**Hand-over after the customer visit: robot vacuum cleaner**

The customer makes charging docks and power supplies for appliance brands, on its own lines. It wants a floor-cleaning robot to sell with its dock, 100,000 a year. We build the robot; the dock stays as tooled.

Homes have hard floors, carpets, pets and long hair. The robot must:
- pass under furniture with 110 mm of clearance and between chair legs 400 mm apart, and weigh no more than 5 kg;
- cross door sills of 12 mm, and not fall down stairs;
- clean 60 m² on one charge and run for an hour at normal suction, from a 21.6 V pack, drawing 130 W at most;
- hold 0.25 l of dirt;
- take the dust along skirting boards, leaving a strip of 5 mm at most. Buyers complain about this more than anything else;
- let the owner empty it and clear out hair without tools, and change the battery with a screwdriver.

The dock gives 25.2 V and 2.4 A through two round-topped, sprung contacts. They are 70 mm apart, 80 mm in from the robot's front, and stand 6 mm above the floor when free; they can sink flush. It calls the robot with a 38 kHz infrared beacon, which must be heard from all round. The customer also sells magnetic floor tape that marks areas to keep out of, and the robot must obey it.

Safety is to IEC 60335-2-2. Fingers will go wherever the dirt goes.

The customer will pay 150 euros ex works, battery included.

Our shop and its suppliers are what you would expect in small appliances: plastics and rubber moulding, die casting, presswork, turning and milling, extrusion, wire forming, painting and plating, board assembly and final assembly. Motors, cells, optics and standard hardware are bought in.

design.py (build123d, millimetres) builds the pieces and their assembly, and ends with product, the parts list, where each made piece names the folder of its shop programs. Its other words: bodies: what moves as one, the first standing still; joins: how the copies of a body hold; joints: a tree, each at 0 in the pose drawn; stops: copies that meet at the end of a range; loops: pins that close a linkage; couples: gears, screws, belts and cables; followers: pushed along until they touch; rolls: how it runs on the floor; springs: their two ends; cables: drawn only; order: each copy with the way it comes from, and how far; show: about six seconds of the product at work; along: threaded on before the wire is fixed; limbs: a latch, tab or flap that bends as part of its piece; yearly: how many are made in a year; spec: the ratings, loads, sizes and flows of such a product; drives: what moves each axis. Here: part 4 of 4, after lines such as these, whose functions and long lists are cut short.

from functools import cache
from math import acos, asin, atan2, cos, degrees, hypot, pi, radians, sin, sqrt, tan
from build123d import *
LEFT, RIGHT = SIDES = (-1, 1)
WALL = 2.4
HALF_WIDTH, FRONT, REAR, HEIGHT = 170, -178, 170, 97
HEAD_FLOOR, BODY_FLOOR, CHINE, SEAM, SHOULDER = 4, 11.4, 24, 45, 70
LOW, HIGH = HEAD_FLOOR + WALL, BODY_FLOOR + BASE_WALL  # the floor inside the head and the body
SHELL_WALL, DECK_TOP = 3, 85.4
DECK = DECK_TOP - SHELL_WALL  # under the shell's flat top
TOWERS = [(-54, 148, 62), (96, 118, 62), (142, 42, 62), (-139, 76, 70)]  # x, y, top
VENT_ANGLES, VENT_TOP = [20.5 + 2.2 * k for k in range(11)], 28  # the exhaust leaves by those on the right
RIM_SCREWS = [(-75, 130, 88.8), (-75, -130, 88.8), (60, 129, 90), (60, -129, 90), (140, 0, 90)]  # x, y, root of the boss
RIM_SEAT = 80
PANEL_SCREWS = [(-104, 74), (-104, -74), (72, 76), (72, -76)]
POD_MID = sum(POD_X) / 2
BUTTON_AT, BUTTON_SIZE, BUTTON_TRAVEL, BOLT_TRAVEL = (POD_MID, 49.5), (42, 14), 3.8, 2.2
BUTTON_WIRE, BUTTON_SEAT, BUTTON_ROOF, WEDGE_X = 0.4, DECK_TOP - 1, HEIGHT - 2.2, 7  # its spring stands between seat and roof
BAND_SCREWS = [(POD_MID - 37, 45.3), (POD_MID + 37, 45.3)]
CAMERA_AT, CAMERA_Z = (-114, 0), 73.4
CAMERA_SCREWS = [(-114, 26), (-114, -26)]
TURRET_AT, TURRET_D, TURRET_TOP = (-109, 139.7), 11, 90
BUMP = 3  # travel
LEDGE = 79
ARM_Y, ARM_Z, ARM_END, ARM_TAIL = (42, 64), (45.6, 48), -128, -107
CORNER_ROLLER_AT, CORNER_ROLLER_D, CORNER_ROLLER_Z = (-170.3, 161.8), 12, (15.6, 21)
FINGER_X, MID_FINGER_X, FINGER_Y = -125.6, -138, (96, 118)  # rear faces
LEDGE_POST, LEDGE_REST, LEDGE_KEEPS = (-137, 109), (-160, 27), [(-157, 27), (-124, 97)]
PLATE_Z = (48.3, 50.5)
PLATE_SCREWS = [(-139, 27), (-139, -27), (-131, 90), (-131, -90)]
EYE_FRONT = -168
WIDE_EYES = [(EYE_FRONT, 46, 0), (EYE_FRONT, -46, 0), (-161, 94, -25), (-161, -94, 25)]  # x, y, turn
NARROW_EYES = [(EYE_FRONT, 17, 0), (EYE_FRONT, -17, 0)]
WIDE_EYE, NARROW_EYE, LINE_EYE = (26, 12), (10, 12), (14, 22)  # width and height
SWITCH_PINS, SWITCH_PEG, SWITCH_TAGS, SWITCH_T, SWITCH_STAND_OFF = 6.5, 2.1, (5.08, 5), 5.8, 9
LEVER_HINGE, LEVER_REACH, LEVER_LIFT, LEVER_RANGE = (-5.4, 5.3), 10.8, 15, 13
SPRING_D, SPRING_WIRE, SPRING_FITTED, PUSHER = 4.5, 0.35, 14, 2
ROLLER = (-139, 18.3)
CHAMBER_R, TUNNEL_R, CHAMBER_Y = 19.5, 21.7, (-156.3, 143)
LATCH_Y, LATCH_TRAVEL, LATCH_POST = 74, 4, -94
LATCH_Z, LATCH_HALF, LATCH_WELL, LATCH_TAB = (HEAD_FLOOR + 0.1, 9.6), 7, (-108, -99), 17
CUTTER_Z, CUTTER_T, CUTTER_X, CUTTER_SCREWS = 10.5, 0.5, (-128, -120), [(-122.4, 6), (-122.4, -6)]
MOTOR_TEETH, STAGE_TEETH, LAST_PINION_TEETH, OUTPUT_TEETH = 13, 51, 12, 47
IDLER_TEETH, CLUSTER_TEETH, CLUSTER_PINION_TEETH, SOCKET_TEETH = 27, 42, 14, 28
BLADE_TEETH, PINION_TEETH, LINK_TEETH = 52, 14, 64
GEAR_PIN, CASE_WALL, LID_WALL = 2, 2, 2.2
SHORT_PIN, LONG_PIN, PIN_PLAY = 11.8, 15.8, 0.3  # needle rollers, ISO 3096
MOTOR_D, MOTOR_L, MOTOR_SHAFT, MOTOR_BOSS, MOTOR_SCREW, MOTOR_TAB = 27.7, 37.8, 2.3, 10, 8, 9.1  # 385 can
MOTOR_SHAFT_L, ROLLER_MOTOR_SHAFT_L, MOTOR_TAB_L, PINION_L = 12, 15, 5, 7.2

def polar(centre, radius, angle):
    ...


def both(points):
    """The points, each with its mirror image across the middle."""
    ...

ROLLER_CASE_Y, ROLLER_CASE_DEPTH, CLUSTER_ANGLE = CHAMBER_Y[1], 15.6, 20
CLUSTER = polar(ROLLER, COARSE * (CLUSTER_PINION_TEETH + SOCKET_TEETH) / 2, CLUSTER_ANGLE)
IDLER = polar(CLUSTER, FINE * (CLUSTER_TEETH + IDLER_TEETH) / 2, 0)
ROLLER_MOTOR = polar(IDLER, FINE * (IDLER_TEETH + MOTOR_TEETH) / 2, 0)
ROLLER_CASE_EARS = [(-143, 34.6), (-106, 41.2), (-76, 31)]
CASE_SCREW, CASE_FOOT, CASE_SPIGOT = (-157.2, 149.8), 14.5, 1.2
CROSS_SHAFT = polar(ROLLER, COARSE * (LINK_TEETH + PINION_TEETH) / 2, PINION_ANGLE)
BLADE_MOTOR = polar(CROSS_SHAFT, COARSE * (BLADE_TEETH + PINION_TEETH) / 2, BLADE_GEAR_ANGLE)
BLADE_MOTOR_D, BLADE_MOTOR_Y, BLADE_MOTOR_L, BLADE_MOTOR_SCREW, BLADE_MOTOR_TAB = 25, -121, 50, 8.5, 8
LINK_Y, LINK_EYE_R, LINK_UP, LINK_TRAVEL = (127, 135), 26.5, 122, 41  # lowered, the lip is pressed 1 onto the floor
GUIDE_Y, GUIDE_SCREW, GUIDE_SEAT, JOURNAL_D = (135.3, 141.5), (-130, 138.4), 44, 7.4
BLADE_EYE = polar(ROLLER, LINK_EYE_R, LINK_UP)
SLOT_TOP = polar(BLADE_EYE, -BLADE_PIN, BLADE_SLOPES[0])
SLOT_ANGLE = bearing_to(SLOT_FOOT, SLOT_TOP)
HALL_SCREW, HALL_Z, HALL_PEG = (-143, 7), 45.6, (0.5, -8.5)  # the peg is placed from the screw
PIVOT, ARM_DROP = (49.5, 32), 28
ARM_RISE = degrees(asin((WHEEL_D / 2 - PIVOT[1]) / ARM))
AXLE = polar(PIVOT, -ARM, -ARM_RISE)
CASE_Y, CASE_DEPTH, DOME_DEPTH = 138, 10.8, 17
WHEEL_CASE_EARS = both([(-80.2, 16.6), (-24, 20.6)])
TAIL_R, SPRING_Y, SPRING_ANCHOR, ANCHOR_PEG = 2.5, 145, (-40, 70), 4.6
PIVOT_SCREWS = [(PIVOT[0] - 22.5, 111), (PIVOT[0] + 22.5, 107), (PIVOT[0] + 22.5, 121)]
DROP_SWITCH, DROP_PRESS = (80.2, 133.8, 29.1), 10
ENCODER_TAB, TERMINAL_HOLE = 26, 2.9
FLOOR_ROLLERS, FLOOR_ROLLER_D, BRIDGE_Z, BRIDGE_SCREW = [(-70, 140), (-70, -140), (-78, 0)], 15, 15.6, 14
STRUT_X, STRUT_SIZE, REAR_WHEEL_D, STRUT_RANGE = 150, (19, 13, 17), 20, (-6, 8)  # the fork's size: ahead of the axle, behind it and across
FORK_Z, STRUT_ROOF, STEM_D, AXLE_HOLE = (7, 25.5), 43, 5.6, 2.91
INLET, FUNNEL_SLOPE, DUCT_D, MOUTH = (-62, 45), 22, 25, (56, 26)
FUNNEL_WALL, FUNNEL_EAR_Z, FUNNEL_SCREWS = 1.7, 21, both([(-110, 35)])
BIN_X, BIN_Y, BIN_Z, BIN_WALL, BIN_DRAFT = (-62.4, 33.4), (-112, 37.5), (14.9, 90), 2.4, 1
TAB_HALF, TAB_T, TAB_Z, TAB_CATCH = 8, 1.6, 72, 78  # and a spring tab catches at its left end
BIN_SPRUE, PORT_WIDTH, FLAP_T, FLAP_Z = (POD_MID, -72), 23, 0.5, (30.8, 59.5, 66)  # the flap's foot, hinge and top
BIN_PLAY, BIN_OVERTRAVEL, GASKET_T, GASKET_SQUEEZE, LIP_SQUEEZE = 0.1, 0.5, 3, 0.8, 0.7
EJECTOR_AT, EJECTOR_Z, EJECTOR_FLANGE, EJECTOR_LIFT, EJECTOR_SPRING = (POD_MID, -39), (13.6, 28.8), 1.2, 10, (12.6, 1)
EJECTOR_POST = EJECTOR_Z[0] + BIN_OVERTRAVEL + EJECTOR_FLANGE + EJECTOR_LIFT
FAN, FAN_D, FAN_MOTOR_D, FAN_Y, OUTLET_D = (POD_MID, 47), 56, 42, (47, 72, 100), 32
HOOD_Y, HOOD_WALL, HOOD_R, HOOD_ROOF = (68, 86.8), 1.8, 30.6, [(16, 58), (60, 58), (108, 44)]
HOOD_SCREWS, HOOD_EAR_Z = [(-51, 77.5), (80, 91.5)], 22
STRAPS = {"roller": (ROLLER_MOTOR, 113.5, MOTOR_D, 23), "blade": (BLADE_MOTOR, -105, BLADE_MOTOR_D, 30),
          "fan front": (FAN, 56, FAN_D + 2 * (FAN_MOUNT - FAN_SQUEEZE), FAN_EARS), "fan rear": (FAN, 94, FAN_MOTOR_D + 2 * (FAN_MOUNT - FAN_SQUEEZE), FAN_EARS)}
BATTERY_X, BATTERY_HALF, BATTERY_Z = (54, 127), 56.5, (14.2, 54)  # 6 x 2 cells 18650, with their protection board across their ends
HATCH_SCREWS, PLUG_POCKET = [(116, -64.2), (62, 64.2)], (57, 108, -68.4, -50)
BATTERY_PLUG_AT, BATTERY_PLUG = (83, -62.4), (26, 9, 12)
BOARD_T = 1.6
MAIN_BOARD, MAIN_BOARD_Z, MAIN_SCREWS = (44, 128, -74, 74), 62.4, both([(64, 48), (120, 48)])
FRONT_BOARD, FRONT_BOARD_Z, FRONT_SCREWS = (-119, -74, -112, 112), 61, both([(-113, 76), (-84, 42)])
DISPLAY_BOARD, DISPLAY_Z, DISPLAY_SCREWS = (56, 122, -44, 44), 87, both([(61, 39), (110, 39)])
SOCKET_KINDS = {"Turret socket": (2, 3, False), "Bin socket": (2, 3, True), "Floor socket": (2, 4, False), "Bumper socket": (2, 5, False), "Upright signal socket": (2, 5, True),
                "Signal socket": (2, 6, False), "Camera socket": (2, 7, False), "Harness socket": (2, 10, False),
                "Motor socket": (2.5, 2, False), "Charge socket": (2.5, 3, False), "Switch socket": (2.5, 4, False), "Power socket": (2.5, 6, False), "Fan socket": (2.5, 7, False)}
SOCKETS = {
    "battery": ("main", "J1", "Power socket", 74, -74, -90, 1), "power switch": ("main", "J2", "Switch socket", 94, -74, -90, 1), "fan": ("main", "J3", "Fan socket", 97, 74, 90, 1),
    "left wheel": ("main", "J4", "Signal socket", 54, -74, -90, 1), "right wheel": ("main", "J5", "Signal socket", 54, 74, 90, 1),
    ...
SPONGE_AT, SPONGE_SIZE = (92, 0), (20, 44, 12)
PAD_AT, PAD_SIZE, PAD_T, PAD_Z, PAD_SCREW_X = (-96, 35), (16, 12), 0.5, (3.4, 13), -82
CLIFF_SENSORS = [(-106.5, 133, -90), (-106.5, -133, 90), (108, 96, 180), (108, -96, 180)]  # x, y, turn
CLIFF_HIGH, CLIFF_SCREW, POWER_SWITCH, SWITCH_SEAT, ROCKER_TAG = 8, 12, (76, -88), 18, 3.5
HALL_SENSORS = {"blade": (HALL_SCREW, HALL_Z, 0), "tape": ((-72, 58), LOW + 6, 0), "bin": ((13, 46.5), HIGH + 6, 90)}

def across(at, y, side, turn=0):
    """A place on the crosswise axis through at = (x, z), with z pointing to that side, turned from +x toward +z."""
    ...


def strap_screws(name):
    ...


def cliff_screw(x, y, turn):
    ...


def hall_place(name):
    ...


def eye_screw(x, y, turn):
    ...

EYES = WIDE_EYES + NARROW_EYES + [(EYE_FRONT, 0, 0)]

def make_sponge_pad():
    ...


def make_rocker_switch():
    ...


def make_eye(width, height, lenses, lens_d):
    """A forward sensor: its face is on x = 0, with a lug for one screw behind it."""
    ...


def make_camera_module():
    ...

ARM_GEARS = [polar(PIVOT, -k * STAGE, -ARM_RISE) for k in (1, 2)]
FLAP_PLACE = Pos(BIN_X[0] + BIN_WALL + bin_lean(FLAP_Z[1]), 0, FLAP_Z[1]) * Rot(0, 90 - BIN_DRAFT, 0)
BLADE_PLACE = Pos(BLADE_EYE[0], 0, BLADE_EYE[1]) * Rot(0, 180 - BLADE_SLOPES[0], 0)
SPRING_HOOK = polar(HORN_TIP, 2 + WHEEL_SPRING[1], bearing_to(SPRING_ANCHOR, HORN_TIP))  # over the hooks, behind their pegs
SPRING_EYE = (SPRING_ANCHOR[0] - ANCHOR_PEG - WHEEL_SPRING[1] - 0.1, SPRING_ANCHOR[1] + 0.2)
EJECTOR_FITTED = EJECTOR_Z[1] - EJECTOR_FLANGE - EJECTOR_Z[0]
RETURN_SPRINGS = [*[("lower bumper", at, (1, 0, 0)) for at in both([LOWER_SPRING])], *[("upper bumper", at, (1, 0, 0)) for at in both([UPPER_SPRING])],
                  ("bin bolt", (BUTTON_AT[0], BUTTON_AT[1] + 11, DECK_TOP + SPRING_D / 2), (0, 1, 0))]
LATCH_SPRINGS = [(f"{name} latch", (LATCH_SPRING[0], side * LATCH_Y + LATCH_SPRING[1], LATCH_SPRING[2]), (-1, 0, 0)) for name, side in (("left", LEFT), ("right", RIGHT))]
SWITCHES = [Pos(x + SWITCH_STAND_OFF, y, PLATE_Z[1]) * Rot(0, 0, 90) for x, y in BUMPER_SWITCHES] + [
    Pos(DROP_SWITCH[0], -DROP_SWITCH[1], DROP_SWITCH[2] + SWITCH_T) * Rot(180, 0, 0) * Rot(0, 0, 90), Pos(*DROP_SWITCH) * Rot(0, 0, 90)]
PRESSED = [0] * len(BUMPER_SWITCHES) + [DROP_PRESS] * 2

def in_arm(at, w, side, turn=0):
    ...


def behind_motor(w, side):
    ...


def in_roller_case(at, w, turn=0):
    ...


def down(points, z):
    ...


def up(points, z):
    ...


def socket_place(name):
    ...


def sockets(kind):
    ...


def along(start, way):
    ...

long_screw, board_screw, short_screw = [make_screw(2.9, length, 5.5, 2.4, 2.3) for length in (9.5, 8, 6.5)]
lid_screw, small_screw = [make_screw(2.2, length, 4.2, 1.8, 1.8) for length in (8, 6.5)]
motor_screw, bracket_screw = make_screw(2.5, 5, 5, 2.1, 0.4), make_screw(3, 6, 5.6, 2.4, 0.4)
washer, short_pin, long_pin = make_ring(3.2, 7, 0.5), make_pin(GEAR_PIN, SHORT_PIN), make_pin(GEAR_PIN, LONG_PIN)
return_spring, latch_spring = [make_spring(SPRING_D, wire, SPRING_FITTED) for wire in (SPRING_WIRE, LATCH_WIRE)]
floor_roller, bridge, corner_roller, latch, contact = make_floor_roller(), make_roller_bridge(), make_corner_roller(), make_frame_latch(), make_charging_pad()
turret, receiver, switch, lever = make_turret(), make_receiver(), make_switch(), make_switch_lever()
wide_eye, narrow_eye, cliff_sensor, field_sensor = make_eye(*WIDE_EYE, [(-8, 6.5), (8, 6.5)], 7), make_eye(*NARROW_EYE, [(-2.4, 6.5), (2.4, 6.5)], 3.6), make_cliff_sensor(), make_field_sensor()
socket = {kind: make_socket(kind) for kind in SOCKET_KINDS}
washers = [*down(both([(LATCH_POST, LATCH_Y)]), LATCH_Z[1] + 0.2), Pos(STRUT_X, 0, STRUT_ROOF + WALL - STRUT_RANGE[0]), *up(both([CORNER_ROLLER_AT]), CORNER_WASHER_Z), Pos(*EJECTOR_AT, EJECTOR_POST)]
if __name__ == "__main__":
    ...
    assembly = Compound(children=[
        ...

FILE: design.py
        Pos(*SPONGE_AT, MAIN_BOARD_Z + BOARD_T) * make_sponge_pad(),  # Sponge pad-1
        Pos(*CAMERA_AT, CAMERA_Z) * make_camera_module(),  # Camera module-1
        *[place * socket["Signal socket"] for place in sockets("Signal socket") + [behind_motor(BOARD_T, side) * Pos(ENCODER_TAB, 0) for side in SIDES]],  # Signal socket
        *[place * socket["Upright signal socket"] for place in sockets("Upright signal socket")],  # Upright signal socket
        *[place * socket["Harness socket"] for place in sockets("Harness socket")],  # Harness socket
        *[place * socket["Power socket"] for place in sockets("Power socket")],  # Power socket
        *[place * socket["Motor socket"] for place in sockets("Motor socket")],  # Motor socket
        *[place * socket["Charge socket"] for place in sockets("Charge socket")],  # Charge socket
        *[place * socket["Switch socket"] for place in sockets("Switch socket")],  # Switch socket
        *[place * socket["Fan socket"] for place in sockets("Fan socket")],  # Fan socket
        *[place * socket["Camera socket"] for place in sockets("Camera socket")],  # Camera socket
        *[place * socket["Bumper socket"] for place in sockets("Bumper socket")],  # Bumper socket
        *[place * socket["Floor socket"] for place in sockets("Floor socket")],  # Floor socket
        *[place * socket["Turret socket"] for place in sockets("Turret socket")],  # Turret socket
        *[place * socket["Bin socket"] for place in sockets("Bin socket")],  # Bin socket
        *[Pos(x, y, PLATE_Z[1]) * Rot(0, 0, turn) * wide_eye for x, y, turn in WIDE_EYES],  # Distance sensor
        *[place * narrow_eye for place in down(NARROW_EYES, PLATE_Z[1])],  # Near sensor
        Pos(EYE_FRONT, 0, PLATE_Z[1]) * make_eye(*LINE_EYE, [(0, 5), (0, 17)], 7),  # Forward camera-1
        *[Pos(x, y, LOW if x < 0 else HIGH) * Rot(0, 0, turn) * cliff_sensor for x, y, turn in CLIFF_SENSORS],  # Cliff sensor
        hall_place("blade") * field_sensor,  # Blade Hall sensor-1
        hall_place("tape") * field_sensor,  # Tape sensor-1
        hall_place("bin") * field_sensor,  # Bin sensor-1
        *[place * switch for place in SWITCHES],  # Microswitch
        *[place * Pos(*LEVER_HINGE) * Rot(0, 0, LEVER_LIFT - press) * lever for place, press in zip(SWITCHES, PRESSED)],  # Microswitch lever
        Pos(*POWER_SWITCH, SWITCH_SEAT) * Rot(180, 0, 0) * make_rocker_switch(),  # Power switch-1
        *[place * contact for place in down(both([PAD_AT]), PAD_Z[0])],  # Charging pad
        *[along(start, way) * return_spring for _, start, way in RETURN_SPRINGS],  # Return spring
        *[along(start, way) * latch_spring for _, start, way in LATCH_SPRINGS],  # Latch spring
        *[place * washer for place in washers],  # Washer
        *[place * Pos(0, 0, 0.5) * short_screw for place in washers],  # Washer screw
        *[Pos(x, y, top - WALL) * Rot(180, 0, 0) * long_screw for x, y, top in both(TOWERS)],  # Shell screw
        *[place * long_screw for place in up(RIM_SCREWS, RIM_SEAT - WALL) + up(PANEL_SCREWS + BAND_SCREWS, DECK)],  # Trim screw
        *[place * long_screw for name in STRAPS for place in down(strap_screws(name), STRAPS[name][3] + WALL)],  # Strap screw
        *[place * long_screw for place in down(both(PIVOT_SCREWS), PIVOT[1] + WALL)],  # Pivot cap screw
        *[place * long_screw for place in down([(x, y + side * BRIDGE_SCREW) for x, y in FLOOR_ROLLERS for side in SIDES], BRIDGE_Z + 2.2)],  # Bridge screw
        *[place * long_screw for place in down(FUNNEL_SCREWS, FUNNEL_EAR_Z + WALL)],  # Funnel screw
        *[place * long_screw for place in down(HOOD_SCREWS, HOOD_EAR_Z + WALL)],  # Hood screw
        *[place * long_screw for place in down(both([GUIDE_SCREW]), GUIDE_SEAT + 2.2)],  # Guide screw
        *[place * long_screw for place in down(PLATE_SCREWS, PLATE_Z[1])],  # Deck screw
        *[place * long_screw for place in up(HATCH_SCREWS, BODY_FLOOR)],  # Hatch screw
        *[across(AXLE, side * (CASE_Y - 13), -side) * long_screw for side in SIDES],  # Wheel screw
        *[place * board_screw for place in down(MAIN_SCREWS, MAIN_BOARD_Z + BOARD_T) + down(FRONT_SCREWS, FRONT_BOARD_Z + BOARD_T) + down(DISPLAY_SCREWS, DISPLAY_Z + BOARD_T) + up(CAMERA_SCREWS, CAMERA_Z)],  # Board screw
        *[place * board_screw for place in down([eye_screw(*eye) for eye in EYES], PLATE_Z[1] + 6 + BOARD_T)],  # Eye screw
        *[Pos(*cliff_screw(*at), (LOW if at[0] < 0 else HIGH) + 6 + BOARD_T) * board_screw for at in CLIFF_SENSORS],  # Cliff sensor screw
        *[hall_place(name) * Pos(0, 0, BOARD_T) * board_screw for name in HALL_SENSORS],  # Hall sensor screw
        Pos(*CASE_SCREW, CASE_FOOT + 2.2) * board_screw,  # Case screw-1
        *[place * short_screw for place in down(both([(PAD_SCREW_X, PAD_AT[1])]), PAD_Z[1] + PAD_T)],  # Pad screw
        *[place * lid_screw for place in [in_arm(PIVOT, CASE_DEPTH + LID_WALL, side, -ARM_RISE) * Pos(*ear) for side in SIDES for ear in WHEEL_CASE_EARS] + [in_roller_case(ear, ROLLER_CASE_DEPTH + LID_WALL) for ear in ROLLER_CASE_EARS]],  # Lid screw
        *[place * small_screw for place in down(CUTTER_SCREWS, CUTTER_Z + CUTTER_T)],  # Cutter screw
        *[place * Pos(end * MOTOR_SCREW, 0) * motor_screw for place in [in_arm(PIVOT, CASE_WALL, side, 90 - ARM_RISE) for side in SIDES] + [in_roller_case(ROLLER_MOTOR, CASE_WALL, 90)] for end in SIDES],  # Motor screw, thread lock
        *[across(BLADE_MOTOR, BLADE_MOTOR_Y - WALL, LEFT) * Pos(end * BLADE_MOTOR_SCREW, 0) * bracket_screw for end in SIDES],  # Bracket screw, thread lock
    ])


# ---------------------------------------------------------------- Product

HANDS = [("left", LEFT, 1), ("right", RIGHT, 2)]
CROSS, UP, DOWN = [0, -1, 0], [0, 0, 1], [0, 0, -1]  # a positive turn about CROSS rolls forward
BLADE_TRAVEL = int(10 * LINK_TRAVEL * LINK_TEETH / BLADE_TEETH) / 10


def one(*names):
    return [f"{name}-1" for name in names]


def nth(k, *names):
    return [f"{name}-{k}" for name in names]


def run(name, first, last):
    return [f"{name}-{k}" for k in range(first, last + 1)]


def made(material, finish, *names, **more):
    return {name: {"folder": name.lower().replace(" ", "_"), "material": material, "finish": finish, **more} for name in names}


def bought(what, *names, **more):
    return {name: {"bought": what, **more} for name in names}


def tapped(x, d, pitch, depth):
    return [{"male": False, "d": d, "pitch": pitch, "from": [side * x, 0, 0], "to": [side * x, 0, -depth]} for side in SIDES]


def hinge(name, on, at, y, **more):
    return {"name": name, "type": "hinge", "on": on, "moves": name, "at": [at[0], y, at[1]], "axis": CROSS, **more}


def slide(name, at, axis, travel, **more):
    return {"name": name, "type": "slide", "on": "frame", "moves": name, "at": list(at), "axis": axis, "range": list(travel), **more}


def geared(follows, drive, ratio, *between):
    return {"follows": follows, "drive": drive, "ratio": ratio, "between": list(between)}


def stops(joint, ends, *between):
    return [{"joint": joint, "at": end, "between": list(between)} for end in ends]


def put(copies, way=UP, travel=100, **more):
    return {"put": copies, "from": way, "travel": travel, **more}


def group(name, first, *steps):
    return {"group": name, "steps": [{"put": first}, *steps]}


def socket_copy(name):
    kind = SOCKETS[name][2]
    return f"{kind}-{[key for key, socket in SOCKETS.items() if socket[2] == kind].index(name) + 1}"


def sockets_on(board):
    return [socket_copy(name) for name, socket in SOCKETS.items() if socket[0] == board]


def plug(name, shift=0):
    """Where a lead enters that socket's plug, the way it runs there, and the way its row of pins runs."""
    pitch, _, upright = SOCKET_KINDS[SOCKETS[name][2]]
    mouth = Plane(socket_place(name) * (Pos(0, shift, pitch * 4) if upright else Pos(1, shift, pitch * 1.2) * Rot(0, 90, 0)))
    return mouth.origin, -mouth.z_dir, mouth.y_dir


def from_plug(name):
    at, way, _ = plug(name)
    return at, -way


def lead(d, colour, start, way, *points, to, on="frame", spread=None, cores=SIDES):
    """A coloured core and a black one, side by side. spread: from the middle of their terminals to one of them."""
    end, last, row = [Vector(v) for v in to]
    spots = [Vector(p) for p in (start, *points, end)]
    ways = [Vector(way), *[(b - a).normalized() for a, b in zip(spots, spots[2:])], last]
    apart = []
    for heading in reversed(ways):
        row = (row - heading * row.dot(heading)).normalized()
        apart.insert(0, row * d * 0.55)
    if spread:
        apart[0] = Vector(spread) * (1 if row.dot(Vector(spread)) > 0 else -1)
    return [{"d": d, "finish": f"{'black' if core > 0 else colour} plastic",
             "through": [[on if k == 0 else "frame", list(spots[k] + apart[k] * core), list(ways[k])] for k in range(len(spots))]} for core in cores]


def switch_lead(at, *points, to):
    return lead(1, "white", (at[0] + SWITCH_TAGS[1], at[1], at[2] + SWITCH_T / 2), (1, 0, 0), *points, to=to, spread=(0, SWITCH_TAGS[0], 0))


def plug_end(way):
    return BATTERY_PLUG_AT[0] + way * BATTERY_PLUG[0] / 2, BATTERY_PLUG_AT[1], BATTERY_Z[0] + BATTERY_PLUG[2] / 2


def hall_lead(name):
    return (hall_place(name) * Pos(-4, -9, BOARD_T)).position


def round_edge(y):
    """The bight in which a lead comes up round the front board's rear edge."""
    return (FRONT_BOARD[1], y, FRONT_BOARD_Z - 5), (FRONT_BOARD[1] + 6.5, y, FRONT_BOARD_Z)


def side_leads(name, s):
    tab = polar(PIVOT, ENCODER_TAB + 1, 90 - ARM_RISE)
    eye_top = PLATE_Z[1] + 12
    return [
        *lead(1.4, "red", (tab[0], s * 96.2, tab[1]), (0.13, 0, 1), (52, s * 94, 70), (50, s * 86, 72), to=plug(f"{name} wheel"), on=f"{name} arm"),
        *switch_lead((DROP_SWITCH[0], s * DROP_SWITCH[1], DROP_SWITCH[2]), (92, s * 131, 37), (88, s * 126, 50), (89, s * 108, 60), (108, s * 92, 66), to=plug(f"{name} rear", 2 * s)),
        *lead(1, "white", (108, s * 96, HIGH + CLIFF_HIGH), UP, (110, s * 98, 48), (114, s * 90, 63), to=plug(f"{name} rear", -2 * s)),
        *lead(1, "white", (-162, s * 46, eye_top), UP, (-154, s * 48, 69), (-135, s * 55, 66), to=plug(f"{name} eyes")),
        *lead(1, "white", (-162, s * 17, eye_top), UP, (-154, s * 19, 69), (-138, s * 46, 67), to=plug(f"{name} eyes", 4 * s)),
        *lead(1, "white", (-155.6, s * 91.5, eye_top), UP, (-154, s * 84, 69), (-149, s * 66, 68), (-134, s * 60, 66), to=plug(f"{name} eyes", -4 * s)),
        *lead(1, "yellow", (TURRET_AT[0], s * TURRET_AT[1], LEDGE - 2.2), DOWN, (-108, s * 135, 66), (-97, s * 125, 63), to=plug(f"{name} turret"), on="upper bumper"),
        *switch_lead((ARM_END + SWITCH_STAND_OFF, s * 57, PLATE_Z[1]), (-104, s * 52, 55), (-92, s * 35, 55), *round_edge(s * 30), to=plug(f"{name} bumpers", s)),
        *switch_lead((FINGER_X + SWITCH_STAND_OFF, s * 103, PLATE_Z[1]), (-101, s * 96, 55), (-97, s * 56, 58), (-91, s * 36, 58), *round_edge(s * 33), to=plug(f"{name} bumpers", 4 * s))]


def wheel_module(name, s, k):
    out, back, case = [0, s, 0], [0, -s, 0], f"{name.title()} gear case-1"
    return [
        group(f"{name} tyred wheel", nth(k, "Wheel hub"), put(nth(k, "Tyre"), out, 25)),
        group(f"{name} encoder", nth(k, "Encoder board"), put([ENCODER_SOCKETS[k - 1]], back, 10)),
        group(f"{name} module", [case], put(nth(k, "Bearing inner ring", "Bearing outer ring"), out, 20), put(nth(k, "Wheel motor", "Wheel motor shaft"), back, 50),
              put(run("Motor screw, thread lock", 2 * k - 1, 2 * k) + nth(k, "Motor pinion", "Short gear pin", "Gear pin"), out, 20),
              *[put(nth(k, piece), out, 35) for piece in ("First gear", "Second gear", "Output gear", "Gear case lid")], put(run("Lid screw", 4 * k - 3, 4 * k), out, 20),
              put([f"@{name} tyred wheel"], back, 50), put(nth(k, "Wheel screw"), back, 40), put([f"@{name} encoder"], back, 15), put(nth(k, "Encoder magnet"), back, 10)),
        put([f"@{name} module"]), put([f"{name.title()} pivot cap-1"]), put([f"Pivot cap screw-{n}" for n in (k, k + 2, k + 4)]),
        put(nth(k + 5, "Microswitch", "Microswitch lever")), put(nth(k, "Wheel spring"))]


SIGNAL_SOCKETS = sum(socket[2] == "Signal socket" for socket in SOCKETS.values())
ENCODER_SOCKETS = run("Signal socket", SIGNAL_SOCKETS + 1, SIGNAL_SOCKETS + 2)
MOTOR_THREADS = tapped(MOTOR_SCREW, 2.5, 0.45, 3)
ROLLER_MOTOR_NAME = "small brushed DC motor 385, 24 V, 9000 rpm, with knurled shaft"
WHEEL_MOTOR = ROLLER_MOTOR_NAME + " and rear shaft for an encoder"
BLADE_MOTOR_NAME = "gear motor 25 mm, 24 V, 10 rpm, 0.4 N m"
FAN_NAME = "brushless suction motor with impeller, inverter and Hall sensors, 21.6 V 70 W, 36000 rpm"
SWITCH_NAME = "snap-action detector switch with hinged lever, 12.8 x 5.8, 30 V 1 A"
LEVERS = ["lower switch 1", "lower switch 2", "upper switch 1", "upper switch 2", "upper switch 3", "left drop switch", "right drop switch"]
LEVER_PUSHERS = one("Lower bumper") * 2 + one("Sensor window") * 3 + one("Left gear case", "Right gear case")

product = {
    "name": "Robot vacuum cleaner",
    "yearly": 100000,
    "pieces": {
        **made("ABS", "#1b1b1d plastic", "Base", "Battery hatch", "Front deck", "Roller bridge", "Rear fork", "Roller frame", "Inlet funnel", "Roller core", "Front fan strap", "Rear fan strap",
               "Fan guard", "Exhaust hood"),
        **made("PC-ABS", "#1b1b1d plastic", "Upper shell", "Lower bumper"),
        **made("PC", "#0b0b0e plastic", "Top panel", "Upper bumper", "Sensor window", "Turret window"),  # the windows' black lets infrared through
        **made("PC", "#2b2c30 plastic", "Camera window"),  # smoked, and clear enough for the camera
        **made("PC", "#3a3a40 paint", "Mirror cover"),  # a dark mirror coat
        **made("ABS", "#b0b0b2 paint", "Silver rim", "Latch cover", "Release button"),
        **made("PC", "clear", "Dust bin", "Bin lid"),
        **made("ABS", "#303033 plastic", "Cyclone", "Filter frame", "Wheel hub"),
        **made("ABS", "#d8391e plastic", "Cyclone grille"),
        **made("ABS", "white plastic", "Blade carrier"),
        **made("PA6-GF30", "#262628 plastic", "Left gear case", "Right gear case", "Gear case lid", "Left pivot cap", "Right pivot cap", "Roller gear case", "Roller case lid",
               "Roller motor strap", "Blade motor bracket", "Idle block", "Drive cap", "Idle cap"),
        **made("PA6-GF30", "#d9d2bd plastic", "Output gear"),
        **made("PA6", "#d9d2bd plastic", "First gear", "Idler gear", "Socket gear", "Blade pinion"),
        **made("acetal (POM)", "white plastic", "Motor pinion", "Second gear", "Cluster gear", "Blade gear", "Blade link", "Left blade guide", "Right blade guide", "Bin bolt", "Ejector"),
        **made("acetal (POM)", "#1b1b1d plastic", "Floor roller", "Rear wheel", "Corner roller", "Roller spool"),
        **made("acetal (POM)", "yellow plastic", "Frame latch"),
        **made("TPE", "black rubber", "Tyre"),
        **made("rubber EPDM", "black rubber", "Duct seal", "Fan seal", "Fan cushion", "Left roller sleeve", "Right roller sleeve", "Inlet flap"),
        **made("rubber EPDM", "red rubber", "Blade lip"),
        **made("foam", "dark grey foam", "Foam filter", "Sponge pad", "Lid gasket"),
        **made("felt", "grey felt", "Felt guard"),
        **made("free-cutting steel 11SMnPb30", "zinc steel", "Roller shaft", "Cross shaft"),
        **made("stainless steel 420", "stainless steel", "Hair cutter"),
        **made("phosphor bronze", "nickel", "Charging pad"),
        **made("spring steel", "spring steel", "Wheel spring", "Rear spring", "Return spring", "Latch spring", "Button spring", "Ejector spring"),
        **made("FR4", "green plastic", "Main board", "Front board", "Display board", "Encoder board"),
        **bought(WHEEL_MOTOR, "Wheel motor", material="steel", finish="zinc steel", grams=75, threads=MOTOR_THREADS),
        **bought(WHEEL_MOTOR, "Wheel motor shaft", material="steel", finish="steel", grams=1.7),
        **bought(ROLLER_MOTOR_NAME, "Roller motor", material="steel", finish="zinc steel", grams=75, threads=MOTOR_THREADS),
        **bought(ROLLER_MOTOR_NAME, "Roller motor shaft", material="steel", finish="steel", grams=1.8),
        **bought(BLADE_MOTOR_NAME, "Blade motor", material="steel", finish="zinc steel", grams=90, threads=tapped(BLADE_MOTOR_SCREW, 3, 0.5, 5)),
        **bought(BLADE_MOTOR_NAME, "Blade motor shaft", material="steel", finish="steel", grams=2),
        **bought(FAN_NAME, "Fan motor", material="steel", finish="black plastic", grams=260),
        **bought(FAN_NAME, "Fan impeller", material="aluminium", finish="aluminium", grams=35),
        **bought("lithium-ion battery pack 21.6 V 3.6 Ah, 12 cells 18650, with protection board, fuse and thermistor", "Battery", material="lithium cells", finish="blue plastic", grams=600),
        **bought("wire-to-wire connector pair with catch, 6 ways, 3 mm, 5 A a pin", "Battery plug", material="PA6", finish="black plastic", grams=3),
        **bought("camera and processor module with Wi-Fi, 5 V 3 W", "Camera module", material="FR4", finish="green plastic", grams=28),
        **bought("obstacle sensor: infrared camera with class 1 line laser, 850 nm, 3.3 V", "Forward camera", material="ABS", finish="black plastic", grams=6),
        **bought("infrared distance sensor, 10 to 80 cm, 5 V", "Distance sensor", material="ABS", finish="black plastic", grams=4),
        **bought("infrared distance sensor, 2 to 15 cm, 5 V", "Near sensor", material="ABS", finish="black plastic", grams=2),
        **bought("infrared cliff sensor, 5 V", "Cliff sensor", material="ABS", finish="black plastic", grams=2),
        **bought("Hall sensor module, 5 V", "Blade Hall sensor", "Tape sensor", "Bin sensor", material="FR4", finish="green plastic", grams=1),
        **bought("infrared receiver 38 kHz, 5 V", "Infrared receiver", material="epoxy", finish="black plastic", grams=0.4),
        **bought("ring magnet 16 x 2.5, plastic-bonded ferrite, 12 poles", "Encoder magnet", material="ferrite", finish="dark grey plastic", grams=1.8),
        **bought(SWITCH_NAME, "Microswitch", material="pbt", finish="black plastic", grams=0.5),
        **bought(SWITCH_NAME, "Microswitch lever", material="stainless steel 301", finish="stainless steel", grams=0.1),
        **{kind: {"bought": f"wire-to-board connector with plug, {pins} ways, {pitch} mm, {'top' if upright else 'side'} entry", "material": "PA6", "finish": "white plastic", "grams": pins * pitch / 15}
           for kind, (pitch, pins, upright) in SOCKET_KINDS.items()},
        **bought("SWITCH rocker", "Power switch"),
        **bought("MAGNET 4x2", "Blade magnet", "Bin magnet"),
        **bought("BEARING 688", "Bearing inner ring", "Bearing outer ring"),
        **bought(f"needle roller {GEAR_PIN} x {SHORT_PIN}, hardened and ground", "Short gear pin", material="bearing steel 100Cr6", finish="steel", grams=0.3),
        **bought(f"needle roller {GEAR_PIN} x {LONG_PIN}, hardened and ground", "Gear pin", material="bearing steel 100Cr6", finish="steel", grams=0.4),
        **bought("knurled pin 3 x 16, steel", "Rear axle", material="steel", finish="steel", grams=0.9),
        **bought("ISO7089 M3", "Washer"),
        **bought("ISO7045 M2.5x5", "Motor screw, thread lock"),
        **bought("ISO7045 M3x6", "Bracket screw, thread lock"),
        **bought("TAPPING 2.9x9.5", "Shell screw", "Trim screw", "Strap screw", "Pivot cap screw", "Bridge screw", "Funnel screw", "Hood screw", "Guide screw", "Deck screw", "Hatch screw", "Wheel screw"),
        **bought("TAPPING 2.9x6.5", "Washer screw", "Pad screw"),
        **bought("TAPPING 2.9x8", "Board screw", "Eye screw", "Cliff sensor screw", "Hall sensor screw", "Case screw"),
        **bought("TAPPING 2.2x8", "Lid screw"),
        **bought("TAPPING 2.2x6.5", "Cutter screw"),
    },
    "bodies": {
        "frame": ["Base-1"],
        **{body: copies for name, _, k in HANDS for body, copies in {
            f"{name} arm": [f"{name.title()} gear case-1", *nth(k, "Gear case lid", "Wheel motor", "Short gear pin", "Gear pin", "Bearing outer ring", "Encoder board"), ENCODER_SOCKETS[k - 1],
                            *run("Lid screw", 4 * k - 3, 4 * k), *run("Motor screw, thread lock", 2 * k - 1, 2 * k)],
            f"{name} wheel": nth(k, "Output gear", "Bearing inner ring", "Wheel hub", "Tyre", "Wheel screw"),
            f"{name} second gear": nth(k, "Second gear"), f"{name} first gear": nth(k, "First gear"),
            f"{name} rotor": nth(k, "Wheel motor shaft", "Motor pinion", "Encoder magnet"),
            f"{name} link": nth(k, "Blade link"), f"{name} latch": nth(k, "Frame latch"), f"{name} corner roller": nth(k, "Corner roller")}.items()},
        **{f"floor roller {k}": nth(k, "Floor roller") for k in (1, 2, 3)},
        "rear strut": one("Rear fork", "Rear axle") + nth(3, "Washer", "Washer screw"),
        "rear wheel": one("Rear wheel"),
        "roller": one("Socket gear", "Roller shaft", "Roller spool", "Drive cap", "Idle cap") + run("Roller core", 1, 2) + one("Left roller sleeve", "Right roller sleeve") + run("Felt guard", 1, 2) + run("Bearing inner ring", 3, 4),
        "cluster": one("Cluster gear"), "idler": one("Idler gear"), "roller rotor": ["Roller motor shaft-1", "Motor pinion-3"],
        "blade drive": one("Blade motor shaft", "Blade gear"),
        "cross shaft": one("Cross shaft") + run("Blade pinion", 1, 2),
        "blade": one("Blade carrier", "Blade lip", "Blade magnet"),
        "fan": one("Fan impeller"),
        "upper bumper": one("Upper bumper", "Sensor window") + run("Turret window", 1, 2) + run("Infrared receiver", 1, 2),
        "lower bumper": one("Lower bumper") + run("Washer", 4, 5) + run("Washer screw", 4, 5),
        **{name: nth(k + 1, "Microswitch lever") for k, name in enumerate(LEVERS)},
        "button": one("Release button"), "bin bolt": one("Bin bolt"), "ejector": one("Ejector"),
        "bin": one("Dust bin", "Bin lid", "Lid gasket", "Inlet flap", "Bin magnet", "Cyclone", "Cyclone grille", "Foam filter", "Filter frame"),
    },
    "joins": [
        *[join for name, _, k in HANDS for join in (
            [f"Bearing outer ring-{k}", f"{name.title()} gear case-1", "press"],
            [*nth(k, "Output gear", "Bearing inner ring"), "press"], [*nth(k, "Tyre", "Wheel hub"), "overmould"], [*nth(k, "Motor pinion", "Wheel motor shaft"), "press"],
            [*nth(k, "Encoder magnet", "Wheel motor shaft"), "press"], [*nth(k, "Encoder board", "Wheel motor"), "solder"], [ENCODER_SOCKETS[k - 1], f"Encoder board-{k}", "solder"],
            [f"Microswitch-{k + 5}", "Base-1", "press"], [f"Blade pinion-{k}", "Cross shaft-1", "press"],
            [f"Turret window-{k}", "Sensor window-1", "glue"], [f"Infrared receiver-{k}", "Sensor window-1", "glue"])],
        ["Bearing outer ring-3", "Roller gear case-1", "press"],
        *[[copy, "Front deck-1", "press"] for copy in run("Microswitch", 1, 5)],
        *[[socket_copy(name), f"{socket[0].title()} board-1", "solder"] for name, socket in SOCKETS.items()],
        ["Motor pinion-3", "Roller motor shaft-1", "press"], ["Socket gear-1", "Bearing inner ring-3", "press"], ["Idle cap-1", "Bearing inner ring-4", "press"], ["Bearing outer ring-4", "Idle block-1", "press"],
        [*one("Drive cap", "Roller shaft"), "press"], [*one("Idle cap", "Roller shaft"), "press"], ["Felt guard-1", "Idle cap-1", "glue"], ["Felt guard-2", "Drive cap-1", "glue"],
        [*one("Roller frame", "Base"), "snap"], [*one("Power switch", "Base"), "snap"], [*one("Rear axle", "Rear fork"), "press"],
        [*one("Blade lip", "Blade carrier"), "glue"], [*one("Blade magnet", "Blade carrier"), "glue"], [*one("Blade gear", "Blade motor shaft"), "press"],
        [*one("Front fan strap", "Fan seal"), "clamp"], [*one("Rear fan strap", "Fan cushion"), "clamp"], [*one("Fan seal", "Fan motor"), "press"], [*one("Fan cushion", "Fan motor"), "press"],
        [*one("Fan guard", "Fan seal"), "press"], [*one("Duct seal", "Inlet funnel"), "press"], [*one("Cyclone grille", "Cyclone"), "weld"], [*one("Bin lid", "Dust bin"), "snap"], [*one("Lid gasket", "Bin lid"), "glue"],
        [*one("Inlet flap", "Dust bin"), "glue"], [*one("Bin magnet", "Dust bin"), "glue"], [*one("Battery plug", "Battery hatch"), "rests"],
        [*one("Sensor window", "Upper bumper"), "weld"], [*one("Camera window", "Upper shell"), "glue"], [*one("Mirror cover", "Upper shell"), "glue"], [*one("Sponge pad", "Main board"), "glue"],
    ],

    "joints": [
        *[joint for name, s, _ in HANDS for joint in (
            hinge(f"{name} arm", "frame", PIVOT, s * 120, range=[0, ARM_DROP], lifted=True),
            hinge(f"{name} wheel", f"{name} arm", AXLE, s * (CASE_Y + 3)),
            hinge(f"{name} second gear", f"{name} arm", ARM_GEARS[1], s * (CASE_Y + 11)),
            hinge(f"{name} first gear", f"{name} arm", ARM_GEARS[0], s * (CASE_Y + 6)),
            hinge(f"{name} rotor", f"{name} arm", PIVOT, s * CASE_Y),
            hinge(f"{name} link", "frame", ROLLER, s * sum(LINK_Y) / 2, range=[0, LINK_TRAVEL]),
            slide(f"{name} latch", (LATCH_POST, s * LATCH_Y, sum(LATCH_Z) / 2), [-1, 0, 0], (0, LATCH_TRAVEL)),
            {"name": f"{name} corner roller", "type": "hinge", "on": "lower bumper", "moves": f"{name} corner roller", "at": [CORNER_ROLLER_AT[0], s * CORNER_ROLLER_AT[1], sum(CORNER_ROLLER_Z) / 2], "axis": UP})],
        *[hinge(f"floor roller {k + 1}", "frame", (x, FLOOR_ROLLER_D / 2), y) for k, (x, y) in enumerate(FLOOR_ROLLERS)],
        slide("rear strut", (STRUT_X, 0, FORK_Z[1]), UP, STRUT_RANGE, lifted=True),
        hinge("rear wheel", "rear strut", (STRUT_X, REAR_WHEEL_D / 2), 0),
        hinge("roller", "frame", ROLLER, 0), hinge("cluster", "frame", CLUSTER, ROLLER_CASE_Y + 10), hinge("idler", "frame", IDLER, ROLLER_CASE_Y + 13), hinge("roller rotor", "frame", ROLLER_MOTOR, ROLLER_CASE_Y),
        hinge("blade drive", "frame", BLADE_MOTOR, BLADE_MOTOR_Y, range=[0, BLADE_TRAVEL]), hinge("cross shaft", "frame", CROSS_SHAFT, 0),
        hinge("blade", "left link", BLADE_EYE, -sum(LINK_Y) / 2),  # it hangs in the right link too, and has a pin in a slot at each end
        hinge("fan", "frame", FAN, FAN_Y[1]),
        slide("upper bumper", (LEDGE_POST[0], 0, LEDGE - 1), [1, 0, 0], (0, BUMP)),
        slide("lower bumper", (ROLLER[0], 0, sum(ARM_Z) / 2), [1, 0, 0], (0, BUMP)),
        *[{"name": name, "type": "hinge", "on": "frame", "moves": name, "at": list((place * Pos(*LEVER_HINGE, SWITCH_T / 2)).position), "axis": list(-Plane(place).z_dir), "range": [-press, LEVER_RANGE - press]}
          for name, place, press in zip(LEVERS, SWITCHES, PRESSED)],
        slide("button", (*BUTTON_AT, HEIGHT - 2), DOWN, (0, BUTTON_TRAVEL)),
        slide("bin bolt", (*BUTTON_AT, DECK_TOP + 1.5), [0, 1, 0], (0, BOLT_TRAVEL)),
        slide("bin", (POD_MID, -37, 50), UP, (-BIN_OVERTRAVEL, 85), comes_out=True, holds_by="hand", after={"button": BUTTON_TRAVEL}),  # the bolt holds it down at 0, and the ejector lifts it the first 10
        slide("ejector", (*EJECTOR_AT, EJECTOR_POST), UP, (-BIN_OVERTRAVEL, EJECTOR_LIFT)),
    ],
    "stops": [
        *[stop for name, _, k in HANDS for stop in (*stops(f"{name} arm", [0], f"{name.title()} gear case-1", "Base-1"), *stops(f"{name} arm", [ARM_DROP], *one(f"{name.title()} gear case", f"{name.title()} pivot cap")),
                                                    *stops(f"{name} latch", (0, LATCH_TRAVEL), f"Frame latch-{k}", "Roller frame-1"))],
        *stops("upper bumper", (0, BUMP), *one("Sensor window", "Front deck")), *stops("lower bumper", (0, BUMP), *one("Lower bumper", "Base")),
        *stops("bin", [-BIN_OVERTRAVEL], *one("Dust bin", "Base")), *stops("ejector", [-BIN_OVERTRAVEL], *one("Ejector", "Base")), *stops("ejector", [EJECTOR_LIFT], "Ejector-1", "Washer-6"),
        *stops("blade drive", [BLADE_TRAVEL], *one("Blade carrier", "Base")),
        *stops("button", [0], *one("Release button", "Latch cover")), *stops("button", [BUTTON_TRAVEL], *one("Release button", "Upper shell")),
        *stops("rear strut", STRUT_RANGE[:1], "Washer-3", "Base-1"), *stops("rear strut", STRUT_RANGE[1:], *one("Rear fork", "Base")),
    ],
    "limbs": [
        {"name": "lid tab", "of": "Bin lid-1", "box": [[POD_MID - TAB_HALF - 1, BIN_Y[0] - 4, TAB_Z - 1], [POD_MID + TAB_HALF + 1, BIN_Y[0], BIN_Z[1] + 1.5]],
         "at": [POD_MID, BIN_Y[0] - 0.3 - TAB_T / 2, BIN_Z[1] + 1.5], "axis": [-1, 0, 0], "range": [0, 6]},
        {"name": "inlet flap", "of": "Inlet flap-1", "box": [[0, -14, -1], [FLAP_Z[1] - FLAP_Z[0] + 1, 14, 2]], "at": list((FLAP_PLACE * Pos(0, 0, FLAP_T / 2)).position), "axis": CROSS, "range": [0, 55]},
    ],
    "loops": [
        {"between": ["frame", "blade"], "type": "slot", "at": [SLOT_TOP[0], -GUIDE_Y[0] - 1.5, SLOT_TOP[1]], "axis": CROSS, "along": [cos(radians(SLOT_ANGLE)), 0, sin(radians(SLOT_ANGLE))]},
    ],
    "couples": [
        *[couple for name, _, k in HANDS for couple in (
            geared(f"{name} second gear", f"{name} wheel", -OUTPUT_TEETH / LAST_PINION_TEETH, *nth(k, "Second gear", "Output gear")),
            geared(f"{name} first gear", f"{name} second gear", -STAGE_TEETH / MOTOR_TEETH, *nth(k, "First gear", "Second gear")),
            geared(f"{name} rotor", f"{name} first gear", -STAGE_TEETH / MOTOR_TEETH, *nth(k, "Motor pinion", "First gear")))],
        geared("cluster", "roller", -SOCKET_TEETH / CLUSTER_PINION_TEETH, *one("Cluster gear", "Socket gear")),
        geared("idler", "cluster", -CLUSTER_TEETH / IDLER_TEETH, *one("Idler gear", "Cluster gear")),
        geared("roller rotor", "idler", -IDLER_TEETH / MOTOR_TEETH, "Motor pinion-3", "Idler gear-1"),
        geared("cross shaft", "blade drive", -BLADE_TEETH / PINION_TEETH, *one("Blade pinion", "Blade gear")),
        *[geared(f"{name} link", "cross shaft", -PINION_TEETH / LINK_TEETH, *nth(k, "Blade link", "Blade pinion")) for name, _, k in HANDS],
    ],
    "followers": [
        *[{"joint": name, "between": [f"Microswitch lever-{k + 1}", pusher], "toward": -1} for k, (name, pusher) in enumerate(zip(LEVERS, LEVER_PUSHERS))],
        {"joint": "bin bolt", "between": one("Bin bolt", "Release button"), "toward": -1},
        {"joint": "ejector", "between": one("Ejector", "Dust bin"), "toward": 1},
    ],
    "springs": [
        *[{"copy": f"Wheel spring-{k}", "from": [f"{name} arm", [SPRING_HOOK[0], s * SPRING_Y, SPRING_HOOK[1]]], "to": ["frame", [SPRING_EYE[0], s * SPRING_Y, SPRING_EYE[1]]]} for name, s, k in HANDS],
        {"copy": "Ejector spring-1", "from": ["frame", [*EJECTOR_AT, EJECTOR_Z[0]]], "to": ["ejector", [*EJECTOR_AT, EJECTOR_Z[0] + EJECTOR_FITTED]]},
        {"copy": "Button spring-1", "from": ["frame", [*BUTTON_AT, BUTTON_SEAT]], "to": ["button", [*BUTTON_AT, BUTTON_ROOF]]},
        {"copy": "Rear spring-1", "from": ["rear strut", [STRUT_X, 0, FORK_Z[1]]], "to": ["frame", [STRUT_X, 0, STRUT_ROOF]]},
        *[{"copy": f"{name}-{k + 1}", "from": [body, list(start)], "to": ["frame", list(Vector(start) + Vector(way) * SPRING_FITTED)]}
          for name, springs in (("Return spring", RETURN_SPRINGS), ("Latch spring", LATCH_SPRINGS)) for k, (body, start, way) in enumerate(springs)],
    ],
    # A 385 motor gives 0.008 N m rated and 0.023 N m at its bridge's limit; each gear stage passes about 90%.
    "drives": [
        *[{"joint": f"{name} wheel", "by": nth(k, "Wheel motor", "Wheel motor shaft"), "rated": 0.35, "peak": 1, "speed": 460} for name, _, k in HANDS],
        {"joint": "roller", "by": one("Roller motor", "Roller motor shaft"), "rated": 0.04, "peak": 0.12, "speed": 6300},
        {"joint": "blade drive", "by": one("Blade motor", "Blade motor shaft"), "rated": 0.2, "peak": 0.4, "speed": 50},
        {"joint": "fan", "by": one("Fan motor", "Fan impeller"), "rated": 0.015, "peak": 0.03, "speed": 216000},
    ],
    "rolls": {"along": [-1, 0, 0], "wheels": [["left wheel", "Tyre-1"], ["right wheel", "Tyre-2"], ["rear wheel", "Rear wheel-1"], *[[f"floor roller {k}", f"Floor roller-{k}"] for k in (1, 2, 3)]]},
    # Rails. 21.6 V, 6 A at most: pack, in-line plug, "battery" socket, fuse, rocker ("power switch" plug), which cuts all drives. It feeds the fan's inverter (3.3 A, "fan" plug),
    # the two wheel bridges on the main board (limited to 1 A each, "wheel" plugs, with the encoders) and, through the front harness, the roller and blade bridges.
    # These are limited to 1 A and 0.05 A by shunts that the front controller reads: it stops a jammed roller, and the blade at its stop or on an obstacle.
    # 5 V, 1 A: a converter on the main board, for the camera module, the display, the encoders, the bin sensor and the rear cliff sensors, and one on the front board, for its optical and Hall sensors.
    # The main board's converter is fed through a diode from the rocker and one from the dock, so that the controller can start the charge of a pack that has shut itself off.
    # 3.3 V, 0.2 A: a regulator each on the main, front and display boards. The forward camera and its line laser are fed and read by the camera module. There is no brake and no stop button but the rocker.
    # Charge, 25.2 V, 2.4 A from the dock: pads, front board, harness, then on the main board a fuse, a transistor by which the controller ends or refuses the charge, and a diode to the pack's side of the rocker.
    # Bumper switches and blade sensor go to the front board; drop switches and rear cliff sensors to the main board, as does the bin sensor, which holds the fan off through a gate while the bin is out.
    "cables": [
        *[cable for name, s, _ in HANDS for cable in side_leads(name, s)],
        *lead(2, "red", (62, -BATTERY_HALF + 0.2, 46), (0.3, -1, 0), (70, -62.4, 49), (84, -62.4, 45), (80, -62.4, 36), (66, -62.4, 34), (61.5, -62.4, 26), to=(plug_end(-1), (1, 0, 0), (0, 1, 0))),
        *lead(2, "red", plug_end(1), (1, 0, 0), (104, -62.4, 28), (101, -62.4, 46), (88, -64, 57), (77, -74, 59.2), (74, -84, 60), (74, -84.5, 66), to=plug("battery")),
        *lead(2.2, "red", (*POWER_SWITCH, SWITCH_SEAT + 17.1), UP, (84, -96, 52), (93, -90, 65), to=plug("power switch"), spread=(ROCKER_TAG, 0, 0)),
        *lead(1.8, "blue", (FAN[0], FAN_Y[2], FAN[1]), (0, 1, 0), (-7, 107.4, 49), (22, 107, 58), (62, 106, 59), (88, 102, 63), (97, 88, 67), to=plug("fan")),
        *lead(2.4, "white", *from_plug("to front"), (72, 93, 67), (56, 105, 68), (0, 106.4, 70), (-42, 106, 68), (-60, 98.6, 65.5), to=plug("from main")),
        *lead(1.4, "red", (CAMERA_AT[0] + 22, 27, CAMERA_Z + BOARD_T + 1.5), (1, 0, 0), (-80, 33, 75), (-70, 54, 74), (-55, 74, 74.5), (-36, 78, 78), (-14, 78, 80), (8, 77, 78), (24, 68, 71), (33, 57, 66), to=plug("camera")),
        *lead(1, "yellow", hall_lead("bin"), UP, (27, 46, 38), (37, 45, 60), (40, 42, 72), (46, 36, 76), to=plug("bin")),
        *lead(1, "white", *from_plug("display"), (52, 8, 75.6), (55, 30, 73), (65, 44, 70), (76, 32, 69), (73, 9, 70), to=plug("keys")),
        *lead(1, "orange", (EYE_FRONT + 10, 0, PLATE_Z[1] + 18), (1, -0.4, 0), (-146, -10, 68), (-132, -15, 68), (-118, -18, 69), (-110, -28, 69.5), (-120, -40, 70), (-135, -38, 73), (-145, -28, 74), (-142, -16, 75.4),
              to=((CAMERA_AT[0] - 18, -14, CAMERA_Z + BOARD_T + 1.5), (1, 0, 0), (0, 1, 0))),
        *switch_lead((MID_FINGER_X + SWITCH_STAND_OFF, 0, PLATE_Z[1]), (-112, 5, 55.5), (-92, 22, 56), *round_edge(26), to=plug("right bumpers", -3)),
        *lead(1, "orange", (HALL_SCREW[0] + 4, -2, HALL_Z + 0.8), (1, 0, 0), (-120, -4, 46), (-106, -12, 46.4), (-92, -23, 51), *round_edge(-26), to=plug("left bumpers", 3)),
        *lead(1.4, "red", (ROLLER_MOTOR[0], ROLLER_CASE_Y - MOTOR_L - MOTOR_TAB_L, ROLLER_MOTOR[1]), (0, -1, 0), (-88, 86, 28), (-76, 80, 42), (-66, 79, 56), to=plug("roller"), spread=(0, 0, MOTOR_TAB)),
        *lead(1.2, "orange", (BLADE_MOTOR[0], BLADE_MOTOR_Y + BLADE_MOTOR_L + 3, BLADE_MOTOR[1]), (0, 1, 0), (-86, -56, 35), (-73, -57, 44), (-67.5, -60, 58), to=plug("blade"), spread=(0, 0, BLADE_MOTOR_TAB)),
        *lead(1.4, "red", (PAD_SCREW_X + 4, PAD_AT[1], PAD_Z[1] + PAD_T), UP, (-77, 44, 25), (-70, 66, 40), (-66, 70.5, 57), to=plug("pads", 2.5), cores=[0]),
        *lead(1.4, "black", (PAD_SCREW_X + 4, -PAD_AT[1], PAD_Z[1] + PAD_T), UP, (-73, -26, 20), (-69, 0, 20.5), (-72, 28, 22), (-72, 50, 29), (-68, 62, 41), (-66, 65.5, 57), to=plug("pads", -2.5), cores=[0]),
        *lead(1, "white", (-108, -127.4, LOW + CLIFF_HIGH), (0.2, 0.3, 1), (-104, -122.6, 19.4), (-92, -116, 17.6), (-72, -114, 22), (-66, -108, 35), (-66, -101, 57), to=plug("left floor")),
        *lead(1, "white", (-108, 127.4, LOW + CLIFF_HIGH), (0, -0.3, 1), (-108.6, 123, 27), (-104, 121, 40), (-90, 108, 45), (-84, 74, 45), (-73, 58, 49), (-66.5, 56, 58), to=plug("right floor", 2)),
        *lead(1, "white", hall_lead("tape"), UP, (-77, 50, 30), (-69, 51, 46), (-66.5, 52, 58), to=plug("right floor", -2)),
    ],
    "order": [
        {"group": "body", "steps": [
            {"put": one("Base")},
            put(run("Floor roller", 1, 3) + run("Charging pad", 1, 2) + run("Cliff sensor", 1, 4) + one("Tape sensor", "Bin sensor")),
            put(run("Roller bridge", 1, 3) + one("Ejector spring")),
            put(run("Bridge screw", 1, 6) + run("Pad screw", 1, 2) + run("Cliff sensor screw", 1, 4) + run("Hall sensor screw", 2, 3)),
            put(one("Ejector")), put(["Washer-6"]), put(["Washer screw-6"]), put(one("Power switch"), DOWN, 30),
            group("rear strut", one("Rear fork"), put(one("Rear wheel"), DOWN, 25), put(one("Rear axle"), [0, 1, 0], 20), put(one("Rear spring"), UP, 30)),
            put(["@rear strut"], DOWN, 50), put(["Washer-3"]), put(["Washer screw-3"]),
            group("funnel", one("Inlet funnel"), put(one("Duct seal"), [cos(radians(FUNNEL_SLOPE)), 0, sin(radians(FUNNEL_SLOPE))], 15)),
            put(["@funnel"]), put(run("Funnel screw", 1, 2)),
            group("roller drive", one("Roller gear case"), put(nth(3, "Bearing inner ring", "Bearing outer ring"), [0, 1, 0], 20), put(one("Roller motor", "Roller motor shaft"), [0, -1, 0], 25),
                  put(run("Motor screw, thread lock", 5, 6) + run("Gear pin", 3, 4) + ["Motor pinion-3", "Socket gear-1"], [0, 1, 0], 25),
                  *[put(one(piece), [0, 1, 0], 20) for piece in ("Cluster gear", "Idler gear", "Roller case lid")], put(run("Lid screw", 9, 11), [0, 1, 0], 15)),
            {"put": ["@roller drive"], "path": [[0, CASE_SPIGOT + 0.2, 0], [0, 0, 80]]}, put(one("Roller motor strap")), put(run("Strap screw", 1, 2) + one("Case screw")),
            group("blade set", one("Blade carrier"), put(one("Blade lip", "Blade magnet"), list(-Plane(BLADE_PLACE).z_dir), 10), put(["Blade link-1"], [0, -1, 0], 20), put(["Blade link-2"], [0, 1, 0], 20),
                  put(["Blade pinion-1"], [0, -1, 0], 20), put(one("Cross shaft"), [0, 1, 0], 30), put(["Blade pinion-2"], [0, 1, 0], 20)),
            put(["@blade set"]), put(one("Left blade guide", "Right blade guide", "Blade Hall sensor")), put(run("Guide screw", 1, 2) + one("Hall sensor screw")),
            group("blade drive", one("Blade motor", "Blade motor shaft"), put(one("Blade motor bracket"), UP, 30), put(run("Bracket screw, thread lock", 1, 2), [0, -1, 0], 15), put(one("Blade gear"), [0, -1, 0], 15)),
            {"put": ["@blade drive"], "path": [[0, 9, 0], [0, 0, 80]]}, put(run("Strap screw", 3, 4)),
            group("lower bumper", one("Lower bumper"), put(run("Corner roller", 1, 2), DOWN, 15), put(run("Washer", 4, 5), DOWN, 15), put(run("Washer screw", 4, 5), DOWN, 15)),
            put(["@lower bumper"]), put(run("Return spring", 1, 2)), put(one("Front deck")),
            put(run("Deck screw", 1, 4) + run("Return spring", 3, 4) + run("Distance sensor", 1, 4) + run("Near sensor", 1, 2) + one("Forward camera")),
            *[put(nth(k, "Microswitch", "Microswitch lever")) for k in range(1, 6)], put(run("Eye screw", 1, 7)),
            group("front board", one("Front board"), put(sockets_on("front"), UP, 15)),
            put(["@front board"]), put(run("Board screw", 5, 8)),
            group("upper bumper", one("Upper bumper"), put(one("Sensor window")), put(run("Infrared receiver", 1, 2)), put(run("Turret window", 1, 2))),
            put(["@upper bumper"]),
            group("fan", one("Fan seal"), put(one("Fan guard"), [0, 1, 0], 25), put(one("Fan motor", "Fan impeller"), [0, 1, 0], 25), put(one("Fan cushion"), [0, 1, 0], 20)),
            put(["@fan"]), put(one("Front fan strap", "Rear fan strap", "Exhaust hood")), put(run("Strap screw", 5, 8) + run("Hood screw", 1, 2)),
            *[step for hand in HANDS for step in wheel_module(*hand)],
            group("main board", one("Main board"), put(sockets_on("main") + one("Sponge pad"), UP, 20)),
            put(["@main board"]), put(run("Board screw", 1, 4)),
            group("display", one("Display board"), put(sockets_on("display"), DOWN, 15)),
            group("shell", one("Upper shell"), put(["@display"], UP, 30), put(run("Board screw", 9, 12), UP, 30), put(one("Camera module"), DOWN, 80), put(run("Board screw", 13, 14), DOWN, 80),
                  {"put": one("Bin bolt"), "path": [[0, -20, 0], [0, 0, 30]]}, put(["Return spring-5", "Button spring-1"], UP, 30), put(one("Release button"), UP, 30), put(one("Top panel"), UP, 30),
                  put(one("Latch cover", "Camera window", "Silver rim"), UP, 30), put(one("Mirror cover"), UP, 30), put(run("Trim screw", 1, 11), DOWN, 80)),
            put(["@shell"]), put(run("Shell screw", 1, 8), DOWN, 80),
            group("roller", one("Roller shaft"), put(one("Roller spool"), [0, 1, 0], 170), put(["Roller core-1"], [0, -1, 0], 135), put(["Roller core-2"], [0, 1, 0], 145),
                  put(one("Left roller sleeve"), [0, -1, 0], 135), put(one("Right roller sleeve"), [0, 1, 0], 145), put(one("Idle cap"), [0, -1, 0], 15), put(one("Drive cap"), [0, 1, 0], 20),
                  put(["Felt guard-1"], [0, -1, 0], 15), put(["Felt guard-2"], [0, 1, 0], 15), put(one("Idle block"), [0, -1, 0], 15), put(nth(4, "Bearing inner ring", "Bearing outer ring"), [0, -1, 0], 15)),
            {"put": ["@roller"], "path": [[0, -5.9, 0], [0, 0, -50]]},
        ]},
        {"put": one("Roller frame")}, put(one("Hair cutter"), UP, 15), put(run("Cutter screw", 1, 2), UP, 15),
        *[put(run(piece, 1, 2), UP, 20) for piece in ("Latch spring", "Frame latch", "Washer", "Washer screw")],
        put(["@body"], UP, 20, aside={copy: [-LATCH_TRAVEL, 0, 0] for copy in run("Frame latch", 1, 2)}),
        put(one("Battery", "Battery plug"), DOWN, 60), put(one("Battery hatch"), DOWN, 20), put(run("Hatch screw", 1, 2), DOWN, 20),
        group("cyclone", one("Cyclone"), put(one("Cyclone grille"))), group("lid", one("Bin lid"), put(one("Lid gasket"), DOWN, 20)),
        group("bin", one("Dust bin"), put(one("Bin magnet"), [0, 1, 0], 10), put(one("Inlet flap"), [1, 0, 0], 10), put(["@cyclone"]), put(one("Foam filter")), put(one("Filter frame")), put(["@lid"], UP, 20)),
        put(["@bin"], aside={"Bin bolt-1": [0, BOLT_TRAVEL, 0]}),
    ],
    "show": [
        {"move": {"roll": 300, "roller": 1440, "fan": 2880}, "seconds": 2, "steady": True},
        {"move": {"upper bumper": BUMP, "lower bumper": BUMP, "blade drive": BLADE_TRAVEL - 2}, "seconds": 1},
        {"move": {"roll": 180, "roller": 2160, "fan": 4320, "upper bumper": 0, "lower bumper": 0}, "seconds": 1},
        {"move": {"roll": 280, "roller": 2880, "fan": 5760, "blade drive": 0}, "seconds": 1},
        {"move": {"button": BUTTON_TRAVEL}, "seconds": 0.3},
        {"move": {"bin": 80}, "seconds": 1},
    ],
    "spec": {"size": [348, 340, 97], "grams": 4300, "volts": 21.6, "watts": 130, "run_hours": 1,
             "flows": [{"of": "air", "in": [ROLLER[0] + TUNNEL_R + 4, 0, 24], "out": [FAN[0], FAN_Y[0] + 2, FAN[1] + 8], "open": {"inlet flap": 55}, "bore": 20},
                       {"of": "air", "in": [FAN[0], sum(HOOD_Y) / 2, FAN[1] + 25], "out": [*polar((0, 0), 163, VENT_ANGLES[5]), CHINE - 3], "bore": 4}]},
}
